**Background**

Dicing rooms handle 150 mm wafers taped to steel film frames. They need an open metal cassette that stores the frames, is carried between machines and stands on a machine's lift while a gripper takes frames out and returns them.

**Goals**

- Hold 37 frames: 212 mm across the four flats, 228 mm diameter, 194 mm bore, 1.2 mm thick, 0.12 kg each with wafer. Touch only the frame's ring.
- Suit the lift's steps: frames 4.76 mm apart, the lowest underside 12.2 mm above the lift's rails, each within 0.5 mm of its height.
- Frame slots to standard: 1 to 2.5 mm wider than the flats.
- Accept frames from the front, with no operator's help, up to 1.25 mm above or below the slot's middle and 1.5 mm off to a side.
- Keep frames wholly inside when the cassette is tipped back or laid on its back. A pusher 40 mm wide works on the middle of the frames from behind.
- Be carried full in one hand; bear 150 N there without a set.
- Carry a second full cassette on top, which cannot slip off sideways.
- Allow slide-on dust covers at both ends later.

**Constraints**

- At most 250 mm wide, 245 mm deep and 235 mm high on the lift or in a stack; 2.7 kg empty.
- Lift: two flat rails 10 mm wide, 206.5 mm between middles. Blocks in the middle 190 mm between them rise 10 mm. Measured from the cassette's rear, they fill everything beyond 95 mm; one 60 mm wide on the centre line comes to 55 mm; two of 36 x 16 mm stand at 37 mm, 71 mm either side of centre.
- Cleanroom, 15 to 60 °C; washed in deionised water and isopropanol.
- 1,500 a year.
- The maker has machining, sheet metal and assembly departments, and buys castings, mouldings, extrusions, stampings, wire parts, fasteners and finishing.

---

**What the frames and the hand ask for**

1. **Loads.** The frames weigh 37 × 0.12 = 4.4 kg, or 44 N. With a body of 2.4 kg the full cassette weighs 6.8 kg, or 67 N. The lower cassette of a stack therefore carries 44 N on its slots and 67 N on its head, which the program rounds up to 68. Laid on its back, it puts 44 N on whatever stops the frames. The 150 N proof load is 2.2 times the full weight.

**Thirty-seven slots in line**

2. **Two ribbed walls, extruded.** Milling the slots from plate would mean 37 × 219 mm = 8.1 m of narrow slot per wall, 3,000 times a year. An extruded profile in 6063-T6 brings the ribs finished, and one profile serves both hands when turned end for end. Each wall has 36 ribs at 4.76 mm pitch on a 4.2 mm web.

3. **Rib shape.** A rib stands 5.4 mm high, 1.7 mm thick at the root and 1.3 mm at its round tip. That leaves a slot of 3.06 mm, so a 1.2 mm frame has 0.93 mm above and below it at the root. The ribs slope down towards their tips, so a frame rests on its outer edges. Tips are 203 mm apart, outside the 194 mm bore. Slot bottoms are 213.8 mm apart, 1.8 mm over the flats.

4. **Heights taken from the middle slot.** Pitch errors of the die add up along the wall. Milling the foot and the plate grooves from the middle slot lets them add over 86 mm instead of 171 mm. I estimate ±0.3 mm at the end slots. Both walls of a cassette are sawn one after the other from one length, so that their ribs match.

5. **Lead-ins.** Bevels at 15° open each slot's mouth to 4.46 mm, which takes a frame (4.46 − 1.2) / 2 = 1.63 mm high or low. The slot bottoms open by 0.9 mm a side at 30°, which takes a frame 1.8 mm off centre. The rib tips are also cut back 2.8 mm at 30°.

**Tying the walls without blocking the lift**

6. **Two plates in grooves.** Tie rods would leave the corners free to rack and give the hand nothing to hold. Plates of 6061-T6, 4.76 mm thick, bottom in grooves 4.8 mm deep. Their common width of 206.4 mm sets the slot span. The grooves are 5.06 mm wide, to take plate as rolled and anodised.

7. **A short bottom plate.** A full-depth plate would hit the lift's blocks. This one covers the rear 91 mm, with a front cut-out 70 mm wide and 38 mm deep and two windows of 42 x 21 mm. The price is that the walls' lower front corners are not tied.

8. **Screws.** Fourteen M2.5 x 10 socket screws clamp the joints: four a side above, three below. M2.5 leaves 1.13 mm of plate on each side of the thread; M3 would leave 0.88 mm. The upper screws have 4.8 mm of thread in the plate. The lower ones sit in deeper counterbores, because the wall's foot slopes inwards there.

**Keeping frames in with an open front**

9. **No gate.** A gate would need opening before every unloading, and the gripper has no helper. The front stays open, so the cassette must travel level or tipped back. Falling frames and broken wafers can injure, so a retainer must slide into the front cover grooves for carrying, and whoever sets the cassette on the lift takes it off. Its mass has to fit within the 0.3 kg left. Still to be worked out are what keeps it from riding up or falling through, as the grooves are open at both ends, and how thick it must be to hold 44 N of frames.

10. **Two rear rods.** A rear panel would shut out the pusher. One central rod would stand in its way and let frames turn. Two rods of 5 mm, 52 mm apart, leave 47 mm between them and both meet the frame's rear flat. The front flat then lies 1 mm inside.
    - Each rod takes 22 N spread along 186.6 mm: 22 × 186.6 / 8 / 12.3 mm³ = 42 MPa.
    - If the pressed end held it rigidly, the same moment on the 3.025 mm spigot would give 189 MPa, which cold-drawn 303 bar carries.

**A handle that disappears under the next cassette**

11. **Where the hand goes.** A grip on one side or on the back stands about 150 mm from the middle of the weight, so the wrist would have to hold 67 × 0.15 = 10 N m to keep the frames level. With 35.6 mm for gloved fingers and 5 mm for the grip, a fixed one would also make the cassette 263 mm wide or 260 mm deep, over the limits. The handle goes on top, in line with the weight.

12. **Folding, not fixed.** With the 35.6 mm that the raised bail leaves for the fingers, a fixed handle would raise the stacking ledges by 33 mm. The cassette would be 245 mm high and about 440 g heavier, over both limits. A folding bail lies flat instead.

13. **Axis front to back.** The bail can swing sideways only, so the hand controls the fore-and-aft tilt, the one that could let frames slide out.

14. **Wire and clips.** The bail is 5 mm stainless 304 wire, bright-drawn to at least 450 MPa yield. Taken as a beam between the clips' inner edges, with all the load at mid grip, it sees 150 × 127.6 / 4 / 12.3 = 390 MPa. Two clips of 1.2 mm 304 sheet hold its ends, each with two M3 x 6 screws tapped through the top plate.

**Standing on the lift and on each other**

15. **Foot and head.** Each foot is 9.7 mm wide and stepped in 3 mm from the outer face. Each head has a ledge at 209.2 mm and an outer lip 2.4 mm thick and 2.8 mm high. The next cassette's feet stand between the lips with 0.6 mm a side. The clips' tops are at 208.2 mm, 1 mm below the ledges. Two pins on each ledge, 1.4 mm high, enter holes in the foot above and keep the upper cassette from sliding front to back. They stand near the ledge's ends, so that when a push lifts one end, the pins at the other still hold. The holes are 7 mm wide for pins of 5 mm, which leaves the sideways hold to the lips.

16. **Cover grooves.** Two upright grooves in each outer face, 3.2 mm wide and 1.6 mm deep, can take later covers. They leave 2.6 mm of web.

**Making 1,500 a year**

- Walls: extrude, saw in pairs, mill ends, foot, grooves and lead-ins, drill, anodise. The gaps between ribs are under twice as deep as wide, which suits a die.
- Plates: mill from the same 4.76 mm stock, drill and tap in a jig, anodise. Inside corners are round for the cutter.
- Stop rods and ledge pins: saw and turn from the same bright bar, the rods with both ends alike, and passivate.
- Handle: chamfer and bend on a wire former with one bend radius, then polish.
- Clips: laser-cut, form over a mandrel, tumble and polish.
- Bought: 14 wall screws and 4 clip screws, all stainless.

**Order of assembly**

1. Lay the handle on the top plate, set the clips over its ends and drive four screws.
2. Press both rods into the bottom plate and set the top plate on their upper spigots.
3. Press two pins into each wall's ledge.
4. Push both plates into the left wall and start seven screws; do the same with the right wall.
5. Square the body on a flat plate with gauge frames in the end slots, then tighten.

**Check against the brief**

- 37 frames at 4.76 mm, only the ring touched: met.
- Height within 0.5 mm: to be tested; ±0.3 mm expected, and at 60 °C the top slot stands another 184 × 40 × 0.000023 = 0.17 mm higher.
- Slots 1 to 2.5 mm over the flats: 1.8 mm as drawn; to be tested at the untied lower front corners.
- Entry 1.25 mm high or low: to be tested; 1.33 mm is left at the end slots after the expected pitch error. At 60 °C the top slot keeps only 1.16 mm, a miss if the gripper holds to its cold heights. The buyer must say whether hot cassettes are loaded; if so, the 0.3 mm lands between the ribs' bevels must shrink to 0.1 mm. Entry 1.5 mm sideways: 1.8 mm as drawn; to be tested at the same untied corners.
- Frames inside when tipped back or on its back: met; the rods bend by 0.3 mm under 22 N each, which leaves 0.7 of the 1 mm. Frames inside when tipped forward in the hand: missed; they can slide out until the retainer is worked out. Pusher of 40 mm: met, 47 mm.
- Carrying in one hand, 150 N without a set: 390 MPa against 450 in the wire; to be tested with the clips. The bail's legs of 34.5 mm and 1.1 mm of play in the clips leave 35.6 mm for fingers under the raised grip. Legs 15 mm shorter would leave 20.6 mm, tight in gloves, and a poor hold can drop the cassette. Folded, the bail lies flat.
- Stacking: met. The upper cassette's 67 N stands 5.75 mm off the middle of the webs and bends each by 33.5 × 5.75 / 644 mm³ = 0.3 MPa. The lips hold the upper cassette sideways and the pins hold it front to back, within 1 mm either way; on plain ledges a push could drop its 6.8 kg on someone. The pins are only half as high as the lip, so that a foot set down beside its holes still stands between the lips.
- Later covers: grooves provided; to be tested with a cover. The front one takes the retainer's place in the grooves, so it must hold the frames in too.
- Size: met without the retainer, 222.2 x 219 x 212 mm against 250 x 245 x 235; one left on in a stack must keep within that too. Mass: 2.4 kg without the retainer (walls 1.6, plates 0.7, the rest 0.1); open against 2.7 kg until the retainer is drawn and weighed.
- Lift: met; blocks cleared by 2 mm or more. The feet are only 0.3 mm narrower than the rails, but a slight overhang does no harm.
- Washing and temperature: to be tested, as is the wear of the slots; the pieces are anodised aluminium and stainless steel.

Weak spots I accept:

- The wire's bends strain it by 2.5 / 7.5 = 33%, so first bends need a check for cracks before release, and a larger bend radius if any show.
- The ribs are slender for so wide a profile, and the die needs a trial.
- The lowest slot's shelf is only 3 mm wide and reaches 1.2 mm under a frame pushed fully to the other side.

The model that follows has no front retainer. Please do not release the cassette until it has one, as it guards against falling frames.

design.py (build123d, millimetres) builds the pieces and their assembly, and ends with product, the parts list, where each made piece names the folder of its shop programs. Its other words: bodies: what moves as one, the first standing still; joins: how the copies of a body hold; joints: a tree, each at 0 in the pose drawn; holds_by: the pair that keeps a setting, or hand, or load; stops: copies that meet at the end of a range; order: each copy with the way it comes from, and how far; show: about six seconds of the product at work; slack: loose by nature, but captive; carries: the load of its use; yearly: how many are made in a year; spec: the ratings, loads, sizes and flows of such a product.

FILE: design.py
"""Film frame cassette for 150 mm wafers: 37 slots, stackable, with rear stops and a folding handle."""
from math import cos, radians, sin, tan

from build123d import *


# Body; the front is at -y
DEPTH, HEIGHT = 219, 212
FRONT, REAR = -DEPTH / 2, DEPTH / 2
SLOT_SPAN = 213.8  # frame slots for film frame 150: bottoms 1 to 2.5 wider than its flats
WALL_T, WEB_T = 12.7, 4.2  # a wall at head and foot, and behind the slots
WIDTH = SLOT_SPAN + 2 * WEB_T

# Ribs, extruded to size, tapering from the root to a round tip
RIBS, PITCH, FIRST_RIB_Z = 36, 4.76, 16.1
RIB_H = 5.4
RIB_ROOT, TIP_R = 1.7, 0.65
RIB_SLOPE = (RIB_ROOT / 2 - TIP_R) / (RIB_H - TIP_R)
TIP_X, SLOT_W = WEB_T + RIB_H, PITCH - RIB_ROOT
RIB_Z = [FIRST_RIB_Z + i * PITCH for i in range(RIBS)]
SLOT_Z = [FIRST_RIB_Z + (i - 0.5) * PITCH for i in range(RIBS + 1)]
END_FLARE = 1.6  # the first and last slot open toward foot and head
SHELF_W = 3  # the first slot's floor slopes like a rib as far as the frame bears on it

# Lead-ins at the front
LEAD_ANGLE, RIB_LEAD, SLOT_LEAD = 30, 2.8, 0.9  # for a frame that comes askew; the cutter rounds their corners
LEAD_SLOPE = tan(radians(LEAD_ANGLE))
MOUTH_ANGLE, RIDGE_ANGLE, LAND = 15, 30, 0.3  # bevels above and below each rib's end, for a high or low frame
BEVEL = (RIB_ROOT - LAND) / 2
MOUTH_L, RIDGE_H = BEVEL / tan(radians(MOUTH_ANGLE)), BEVEL / tan(radians(RIDGE_ANGLE))

# Head and foot: the feet of the next cassette stand on the ledges, between the lips
FOOT_STEP, FOOT_Z, FOOT_SLOPE_Z = 3, 3.8, 8.8
LIP_T, LEDGE_Z = 2.4, 209.2
SPARE_Z, SPARE_W, SPARE_DEPTH = 191.6, 2.8, 3.2  # spare groove under the top plate
HEAD_END = REAR - 26  # the head stops short of the rear
HEAD_END_R = 1.6  # inside corner
COVER_Y, COVER_W, COVER_DEPTH = 95, 3.2, 1.6  # upright grooves

# Cross plates
PLATE_T, GROOVE_DEPTH = 4.76, 4.8  # 3/16 inch plate
GROOVE_PLAY = 0.3  # takes the plate as rolled and anodised
GROOVE_W, SEAT_X = PLATE_T + GROOVE_PLAY, WALL_T - GROOVE_DEPTH
PLATE_W = WIDTH - 2 * SEAT_X
TOP_Z, BOTTOM_Z = 198.5, 6.8  # middle planes
DECK_Z = TOP_Z + PLATE_T / 2
RELIEF_L, RELIEF_DEPTH, RELIEF_R = 25, 1.5, 12.7  # thinner strip at each end of the top plate
RELIEF_W = WIDTH - 2 * WALL_T
NOTCH_L, FRONT_NOTCH_W, REAR_NOTCH_W = 24, 89, 31
CORNER_R = 3.5
BOTTOM_FRONT = REAR - 91
BOTTOM_NOTCH_W = 70
BOTTOM_NOTCH_L = 38
WINDOW_END_X, WINDOW_Y, WINDOW_L = 92, 72.5, 21
WINDOW_W = 42
WINDOW_X = WINDOW_END_X - WINDOW_W / 2

# Stop rods: the rear flat of a film frame 150 meets both when its front flat is 1 inside the rack
STOP_X, STOP_Y = 26, REAR - 3.5
STOPS = [(-STOP_X, STOP_Y), (STOP_X, STOP_Y)]
STOP_D, STOP_L = 5, TOP_Z - BOTTOM_Z - PLATE_T - GROOVE_PLAY  # between the shoulders
SPIGOT_D, SPIGOT_L, SPIGOT_CHAMFER = 3.025, 3, 0.3  # pressed into the bottom plate, free in the top plate
STOP_SEAT_D, STOP_SEAT_MOUTH = 3, 3.6  # reamed, in the bottom plate and the ledges
STOP_HOLE_D = 3.1

# Ledge pins, with the stop rods' diameters and spigot: they enter holes in the feet of the next cassette
PIN_X, PIN_Y = (FOOT_STEP + WALL_T) / 2, [-100, 75]
PIN_H, PIN_SEAT_L = (HEIGHT - LEDGE_Z) / 2, 4  # half as high as the lips
PIN_HOLE_D, PIN_HOLE_L = 7, 2  # wider than the feet's play between the lips

# Wall screws, ISO 4762 M2.5x10
WALL_SCREW_D, WALL_SCREW_L, WALL_SCREW_PITCH = 2.5, 10, 0.45  # thread and length
WALL_HOLE_D, CBORE_D = 2.9, 5
TOP_SCREWS, TOP_SCREW_STEP = 4, 52
TOP_SCREW_Y = [(i - (TOP_SCREWS - 1) / 2) * TOP_SCREW_STEP for i in range(TOP_SCREWS)]
BOTTOM_SCREW_Y = [25.5, 55.5, 104]
TOP_CBORE = 2.7
BOTTOM_CBORE = 5.2
EDGE_THREAD_L, EDGE_DRILL_L = 8.5, 10.5

# Handle and its clips
ROD_D, ROD_CHAMFER, HANDLE_REACH = 5, 0.4, 34.5  # room for gloved fingers under the raised grip
ROD_BEND_R, HANDLE_SPAN = 1.5 * ROD_D, 112  # inside radius of one diameter, for bright-drawn wire
HANDLE_L = 152
CLIP_L, CLIP_W, CLIP_T, CLIP_CORNER_R = 42, 16, 1.2, 1
BEND_GAP = 0.3  # the clips stand past the bends, so that their loops bear on straight wire
CLIP_Y = HANDLE_SPAN / 2 + ROD_BEND_R + BEND_GAP + CLIP_W / 2
LOOP_R, LOOP_H, LOOP_ANGLE, CLIP_BEND_R = 3, 6.1, 75, 2  # inside sizes
LOOP_LEG = (LOOP_H - (LOOP_R + CLIP_BEND_R + CLIP_T) * (1 - cos(radians(LOOP_ANGLE)))) / sin(radians(LOOP_ANGLE))
CLIP_HOLE_X = 16
CLIP_HOLE_D = 3.6  # wide, as three bends lie between the holes
CLIP_SCREW_D, CLIP_SCREW_L, CLIP_SCREW_PITCH = 3, 6, 0.5  # ISO 7045 M3x6, flush below
CLIP_SCREWS = [(x, y) for y in (-CLIP_Y, CLIP_Y) for x in (-CLIP_HOLE_X, CLIP_HOLE_X)]
PIVOT_Z = DECK_Z + ROD_D / 2

WALL_SCREWS = [(y, TOP_Z, TOP_CBORE) for y in TOP_SCREW_Y] + [(y, BOTTOM_Z, BOTTOM_CBORE) for y in BOTTOM_SCREW_Y]
UP, DOWN = (Align.CENTER, Align.CENTER, Align.MIN), (Align.CENTER, Align.CENTER, Align.MAX)


def wall_section():
    """The wall profile; its outer face is at x = 0."""
    low, high = SLOT_Z[0] - SLOT_W / 2, SLOT_Z[-1] + SLOT_W / 2
    with BuildSketch() as rib:
        with BuildLine():
            flanks = Polyline((TIP_X - TIP_R, TIP_R), (WEB_T, RIB_ROOT / 2), (WEB_T, -RIB_ROOT / 2), (TIP_X - TIP_R, -TIP_R))
            ThreePointArc(flanks @ 1, (TIP_X, 0), flanks @ 0)
        make_face()
    with BuildSketch() as section:
        Polygon((WALL_T, 0), (WALL_T, low - END_FLARE), (WEB_T + SHELF_W, low - SHELF_W * RIB_SLOPE), (WEB_T, low),
                (WEB_T, high), (WALL_T, high + END_FLARE), (WALL_T, LEDGE_Z), (LIP_T, LEDGE_Z), (LIP_T, HEIGHT), (0, HEIGHT),
                (0, FOOT_SLOPE_Z), (FOOT_STEP, FOOT_Z), (FOOT_STEP, 0), align=None)
        with Locations((WALL_T, SPARE_Z)):
            Rectangle(2 * SPARE_DEPTH, SPARE_W, mode=Mode.SUBTRACT)
        with Locations(*[(0, z) for z in RIB_Z]):
            add(rib.sketch)
    return section.sketch


def make_left_wall():
    section = wall_section()
    with BuildPart() as wall:
        with BuildSketch(Plane.XZ):
            add(section)
        extrude(amount=DEPTH / 2, both=True)
        # grooves for the cross plates
        with Locations((WALL_T, 0, TOP_Z), (WALL_T, 0, BOTTOM_Z)):
            Box(2 * GROOVE_DEPTH, DEPTH, GROOVE_W, mode=Mode.SUBTRACT)
        # head cut down to the top plate at the rear
        with BuildSketch(Plane.YZ):
            with Locations((REAR, HEIGHT)):
                RectangleRounded(2 * (REAR - HEAD_END), 2 * (HEIGHT - DECK_Z), HEAD_END_R)
        extrude(amount=WALL_T, mode=Mode.SUBTRACT)
        # cover grooves
        with Locations((0, -COVER_Y), (0, COVER_Y)):
            Box(2 * COVER_DEPTH, COVER_W, HEIGHT, align=UP, mode=Mode.SUBTRACT)
        # lead-ins on the rib tips, bevelled to a ridge
        ridge = [(0, -LAND / 2), (-RIDGE_H, -RIB_ROOT / 2), (RIB_LEAD, -RIB_ROOT / 2)]
        with BuildSketch(Plane.XZ.offset(-FRONT)):
            with Locations(*[(TIP_X - RIB_LEAD, z) for z in RIB_Z]):
                Polygon(*ridge, *[(x, -z) for x, z in reversed(ridge)], align=None)
        extrude(amount=2 * RIB_H, dir=(LEAD_SLOPE, 1, 0), mode=Mode.SUBTRACT)
        # lead-ins in the slot bottoms
        with BuildSketch(*[Plane.XY.offset(z - SLOT_W / 2) for z in SLOT_Z]):
            Polygon((WEB_T - SLOT_LEAD, FRONT), (WEB_T, FRONT), (WEB_T, FRONT + SLOT_LEAD / LEAD_SLOPE), align=None)
        extrude(amount=SLOT_W, mode=Mode.SUBTRACT)
        # flared slot mouths
        with BuildSketch(Plane.YZ.offset(WEB_T)):
            with Locations(*[(FRONT + MOUTH_L / 2, z) for z in SLOT_Z]):
                Trapezoid(PITCH - LAND, MOUTH_L, 90 - MOUTH_ANGLE, rotation=-90)
        extrude(amount=RIB_H, mode=Mode.SUBTRACT)
        # seats for the ledge pins, and holes in the foot for the pins below
        with Locations(*[(PIN_X, y, LEDGE_Z) for y in PIN_Y]):
            CounterSinkHole(STOP_SEAT_D / 2, STOP_SEAT_MOUTH / 2, depth=PIN_SEAT_L, counter_sink_angle=90)
        with Locations(*[(PIN_X, y, 0) for y in PIN_Y]):
            Cylinder(PIN_HOLE_D / 2, PIN_HOLE_L, align=UP, mode=Mode.SUBTRACT)
        # screw holes
        for y, z, cbore in WALL_SCREWS:
            with Locations(Location((0, y, z), (0, -90, 0))):
                CounterBoreHole(WALL_HOLE_D / 2, CBORE_D / 2, cbore, SEAT_X)
    return wall.part


def make_right_wall():
    return mirror(make_left_wall(), Plane.YZ)


def edge_holes(places):
    """Blind tapped holes in both side edges of a cross plate."""
    with BuildPart() as holes:
        with Locations(*[Location((side * PLATE_W / 2, y, 0), (0, side * 90, 0)) for side in (-1, 1) for y in places]):
            Cylinder(WALL_SCREW_D / 2, EDGE_THREAD_L, align=DOWN)
            Cylinder((WALL_SCREW_D - WALL_SCREW_PITCH) / 2, EDGE_DRILL_L, align=DOWN)
    return holes.part


def top_outline():
    with BuildSketch() as outline:
        Rectangle(PLATE_W, DEPTH)
        for y, width in (FRONT, FRONT_NOTCH_W), (REAR, REAR_NOTCH_W):
            with Locations((0, y)):
                RectangleRounded(width, 2 * NOTCH_L, CORNER_R, mode=Mode.SUBTRACT)
        rear_corners = outline.vertices().group_by(Axis.Y)[-1].sort_by(Axis.X)
        fillet(rear_corners[1:3], CORNER_R)
    return outline.sketch


def make_top_plate():
    outline, holes = top_outline(), edge_holes(TOP_SCREW_Y)
    with BuildPart() as plate:
        extrude(outline, PLATE_T / 2, both=True)
        with BuildSketch(Plane.XY.offset(PLATE_T / 2)):
            with Locations((0, FRONT), (0, REAR)):
                RectangleRounded(RELIEF_W, 2 * RELIEF_L, RELIEF_R)
        extrude(amount=-RELIEF_DEPTH, mode=Mode.SUBTRACT)
        with Locations(*CLIP_SCREWS):
            Hole(CLIP_SCREW_D / 2)
        with Locations(*STOPS):
            Hole(STOP_HOLE_D / 2)
        add(holes, mode=Mode.SUBTRACT)
    return plate.part


def bottom_outline():
    with BuildSketch() as outline:
        with Locations((0, BOTTOM_FRONT)):
            Rectangle(PLATE_W, REAR - BOTTOM_FRONT, align=(Align.CENTER, Align.MIN))
            RectangleRounded(BOTTOM_NOTCH_W, 2 * BOTTOM_NOTCH_L, CORNER_R, mode=Mode.SUBTRACT)
        with Locations((-WINDOW_X, WINDOW_Y), (WINDOW_X, WINDOW_Y)):
            RectangleRounded(WINDOW_W, WINDOW_L, CORNER_R, mode=Mode.SUBTRACT)
    return outline.sketch


def make_bottom_plate():
    outline, holes = bottom_outline(), edge_holes(BOTTOM_SCREW_Y)
    with BuildPart() as plate:
        extrude(outline, PLATE_T / 2, both=True)
        with Locations(*[(x, y, PLATE_T / 2) for x, y in STOPS]):
            CounterSinkHole(STOP_SEAT_D / 2, STOP_SEAT_MOUTH / 2, counter_sink_angle=90)
        add(holes, mode=Mode.SUBTRACT)
    return plate.part


def make_stop_rod():
    """A rod with a spigot at each end, about its middle."""
    with BuildPart() as rod:
        Cylinder(SPIGOT_D / 2, STOP_L + 2 * SPIGOT_L)
        chamfer(rod.edges().filter_by(GeomType.CIRCLE), SPIGOT_CHAMFER)
        Cylinder(STOP_D / 2, STOP_L)
    return rod.part


def make_ledge_pin():
    """A low head on a spigot; the head's underside is at z = 0."""
    with BuildPart() as pin:
        Cylinder(STOP_D / 2, PIN_H, align=UP)
        Cylinder(SPIGOT_D / 2, SPIGOT_L, align=DOWN)
        rims = pin.edges().filter_by(GeomType.CIRCLE).sort_by(Axis.Z)
        chamfer([rims[0], rims[-1]], SPIGOT_CHAMFER)
    return pin.part


def make_handle():
    """A bail whose ends lie on the y axis; folded, its grip is at -x."""
    half = [(0, -HANDLE_L / 2), (0, -HANDLE_SPAN / 2), (-HANDLE_REACH, -HANDLE_SPAN / 2)]
    with BuildPart() as handle:
        with BuildLine():
            FilletPolyline(*half, *[(x, -y) for x, y in reversed(half)], radius=ROD_BEND_R)
        with BuildSketch(Plane.XZ.offset(HANDLE_L / 2)):
            Circle(ROD_D / 2)
        sweep()
        chamfer(handle.faces().filter_by(GeomType.PLANE).edges(), ROD_CHAMFER)
    return handle.part


def make_handle_clip():
    """A saddle: two feet, and a loop over the handle's end."""
    with BuildPart() as clip:
        with BuildSketch(Plane.XZ):
            with BuildLine():
                loop = JernArc((0, LOOP_H), (1, 0), LOOP_R, -LOOP_ANGLE)
                leg = PolarLine(loop @ 1, LOOP_LEG, -LOOP_ANGLE)
                bend = JernArc(leg @ 1, leg % 1, CLIP_BEND_R + CLIP_T, LOOP_ANGLE)
                Line(bend @ 1, (CLIP_L / 2, 0))
                offset(amount=CLIP_T, side=Side.LEFT)
            make_face()
            mirror(about=Plane.YZ)
        extrude(amount=CLIP_W / 2, both=True)
        corners = clip.edges().filter_by(Axis.Z).group_by(Axis.X)
        fillet(corners[0] + corners[-1], CLIP_CORNER_R)
        with Locations((-CLIP_HOLE_X, 0), (CLIP_HOLE_X, 0)):
            Hole(CLIP_HOLE_D / 2)
    return clip.part


def make_wall_screw():
    head_d, head_h, key, socket = 4.5, 2.5, 2, 1.4
    with BuildPart() as screw:
        Cylinder(head_d / 2, head_h, align=UP)
        Cylinder(WALL_SCREW_D / 2, WALL_SCREW_L, align=DOWN)
        rims = screw.edges().filter_by(GeomType.CIRCLE).sort_by(Axis.Z)
        chamfer([rims[0], rims[-1]], 0.25)
        with BuildSketch(Plane.XY.offset(head_h)):
            RegularPolygon(key / 2, 6, major_radius=False)
        extrude(amount=-socket, mode=Mode.SUBTRACT)
    return screw.part


def make_clip_screw():
    head_d, head_h, dome_r, cross, blade, recess = 5.6, 2.4, 1.2, 3, 0.7, 1.4
    with BuildPart() as screw:
        Cylinder(head_d / 2, head_h, align=UP)
        fillet(screw.edges().sort_by(Axis.Z)[-1], dome_r)
        Cylinder(CLIP_SCREW_D / 2, CLIP_SCREW_L, align=DOWN)
        with BuildSketch(Plane.XY.offset(head_h)):
            Rectangle(cross, blade)
            Rectangle(blade, cross)
        extrude(amount=-recess, mode=Mode.SUBTRACT)
    return screw.part


if __name__ == "__main__":
    stop_rod, clip, wall_screw, clip_screw = make_stop_rod(), make_handle_clip(), make_wall_screw(), make_clip_screw()
    ledge_pin = make_ledge_pin()
    screw_seats = [Location((side * (WIDTH / 2 - cbore), y, z), (0, side * 90, 0))
                   for side in (-1, 1) for y, z, cbore in WALL_SCREWS]
    assembly = Compound(children=[
        Location((-WIDTH / 2, 0, 0)) * make_left_wall(),  # Left wall-1
        Location((WIDTH / 2, 0, 0)) * make_right_wall(),  # Right wall-1
        Location((0, 0, TOP_Z)) * make_top_plate(),  # Top plate-1
        Location((0, 0, BOTTOM_Z)) * make_bottom_plate(),  # Bottom plate-1
        *[Location((x, y, BOTTOM_Z + (PLATE_T + STOP_L) / 2)) * stop_rod for x, y in STOPS],  # Stop rod
        *[Location((side * (WIDTH / 2 - PIN_X), y, LEDGE_Z)) * ledge_pin for side in (-1, 1) for y in PIN_Y],  # Ledge pin
        Location((0, 0, PIVOT_Z)) * make_handle(),  # Handle-1
        *[Location((0, y, DECK_Z)) * clip for y in (-CLIP_Y, CLIP_Y)],  # Handle clip
        *[Location((x, y, DECK_Z + CLIP_T)) * clip_screw for x, y in CLIP_SCREWS],  # Clip screw
        *[seat * wall_screw for seat in screw_seats],  # Wall screw
    ])


def copies(name, first, count):
    return [f"{name}-{first + i}" for i in range(count)]


RED = "#c8324e anodised aluminium"
STOP_RODS = copies("Stop rod", 1, len(STOPS))
LEFT_PINS, RIGHT_PINS = copies("Ledge pin", 1, len(PIN_Y)), copies("Ledge pin", 1 + len(PIN_Y), len(PIN_Y))
product = {
    "name": "Film frame cassette, 150 mm, 37 slots",
    "yearly": 1500,
    "pieces": {
        "Left wall": {"folder": "left_wall", "material": "aluminium 6063-T6", "finish": RED},
        "Right wall": {"folder": "right_wall", "material": "aluminium 6063-T6", "finish": RED},
        "Top plate": {"folder": "top_plate", "material": "aluminium 6061-T6", "finish": RED},
        "Bottom plate": {"folder": "bottom_plate", "material": "aluminium 6061-T6", "finish": RED},
        "Stop rod": {"folder": "stop_rod", "material": "stainless steel 303", "finish": "stainless steel"},
        "Ledge pin": {"folder": "ledge_pin", "material": "stainless steel 303", "finish": "stainless steel"},
        # Bright-drawn forming wire, not annealed after drawing: yield 450 MPa or more, elongation 30% or more
        "Handle": {"folder": "handle", "material": "stainless steel 304", "finish": "polished stainless steel"},
        "Handle clip": {"folder": "handle_clip", "material": "stainless steel 304", "finish": "polished stainless steel"},
        "Wall screw": {"bought": "ISO4762 M2.5x10", "material": "stainless steel 304", "finish": "stainless steel"},
        "Clip screw": {"bought": "ISO7045 M3x6", "material": "stainless steel 304", "finish": "stainless steel"},
    },
    # The front has no gate: the rack is carried tipped back, with the frames against the stop rods
    "bodies": {"rack": ["Left wall-1"], "handle": ["Handle-1"]},
    "joins": [*[[rod, "Bottom plate-1", "press"] for rod in STOP_RODS],
              *[[pin, "Left wall-1", "press"] for pin in LEFT_PINS],
              *[[pin, "Right wall-1", "press"] for pin in RIGHT_PINS]],
    "joints": [{"name": "fold", "type": "hinge", "on": "rack", "moves": "handle", "at": [0, 0, PIVOT_Z],
                "axis": [0, 1, 0], "range": [0, 180], "holds_by": "hand", "slack": True}],  # a bail, loose in its loops
    "stops": [{"joint": "fold", "at": angle, "between": ["Handle-1", "Top plate-1"]} for angle in (0, 180)],
    "order": [
        {"group": "top", "steps": [
            {"put": ["Top plate-1"]},
            {"put": ["Handle-1"], "from": [0, 0, 1], "travel": 20},
            {"put": copies("Handle clip", 1, 2), "from": [0, 0, 1], "travel": 20},
            {"put": copies("Clip screw", 1, len(CLIP_SCREWS)), "from": [0, 0, 1], "travel": 20}]},
        {"group": "plates", "steps": [
            {"put": ["Bottom plate-1"]},
            {"put": STOP_RODS, "from": [0, 0, 1], "travel": 20},
            {"put": ["@top"], "from": [0, 0, 1], "travel": 20}]},
        {"group": "right", "steps": [
            {"put": ["Right wall-1"]},
            {"put": RIGHT_PINS, "from": [0, 0, 1], "travel": 20}]},
        {"put": ["Left wall-1"]},
        {"put": LEFT_PINS, "from": [0, 0, 1], "travel": 20},
        {"put": ["@plates"], "from": [1, 0, 0], "travel": 30},
        {"put": copies("Wall screw", 1, len(WALL_SCREWS)), "from": [-1, 0, 0], "travel": 25},
        {"put": ["@right"], "from": [1, 0, 0], "travel": 30},
        {"put": copies("Wall screw", 1 + len(WALL_SCREWS), len(WALL_SCREWS)), "from": [1, 0, 0], "travel": 25},
    ],
    "show": [{"move": {"fold": 90}, "seconds": 1.5}, {"move": {"fold": 180}, "seconds": 1.5},
             {"move": {"fold": 90}, "seconds": 1.5}, {"move": {"fold": 0}, "seconds": 1.5}],
    "carries": [{"on": ["Left wall-1", "Right wall-1"], "newtons": 112}],  # 44 on the ribs and 68 on the ledges, as one load
    "spec": {
        "size": [WIDTH, DEPTH, HEIGHT], "grams": 2400, "wafer": 150, "range_c": [15, 60],
        "mates": [["Left wall-1", "frame slots 150", [0, 0, RIB_Z[RIBS // 2] + RIB_ROOT / 2], [0, 0, 1]]],
        "loads": [{"on": "Handle-1", "newtons": 150, "way": [0, 0, 1]},  # proof load
                  *[{"on": rod, "newtons": 22, "way": [0, 1, 0]} for rod in STOP_RODS]],  # a full rack on its back
    },
}
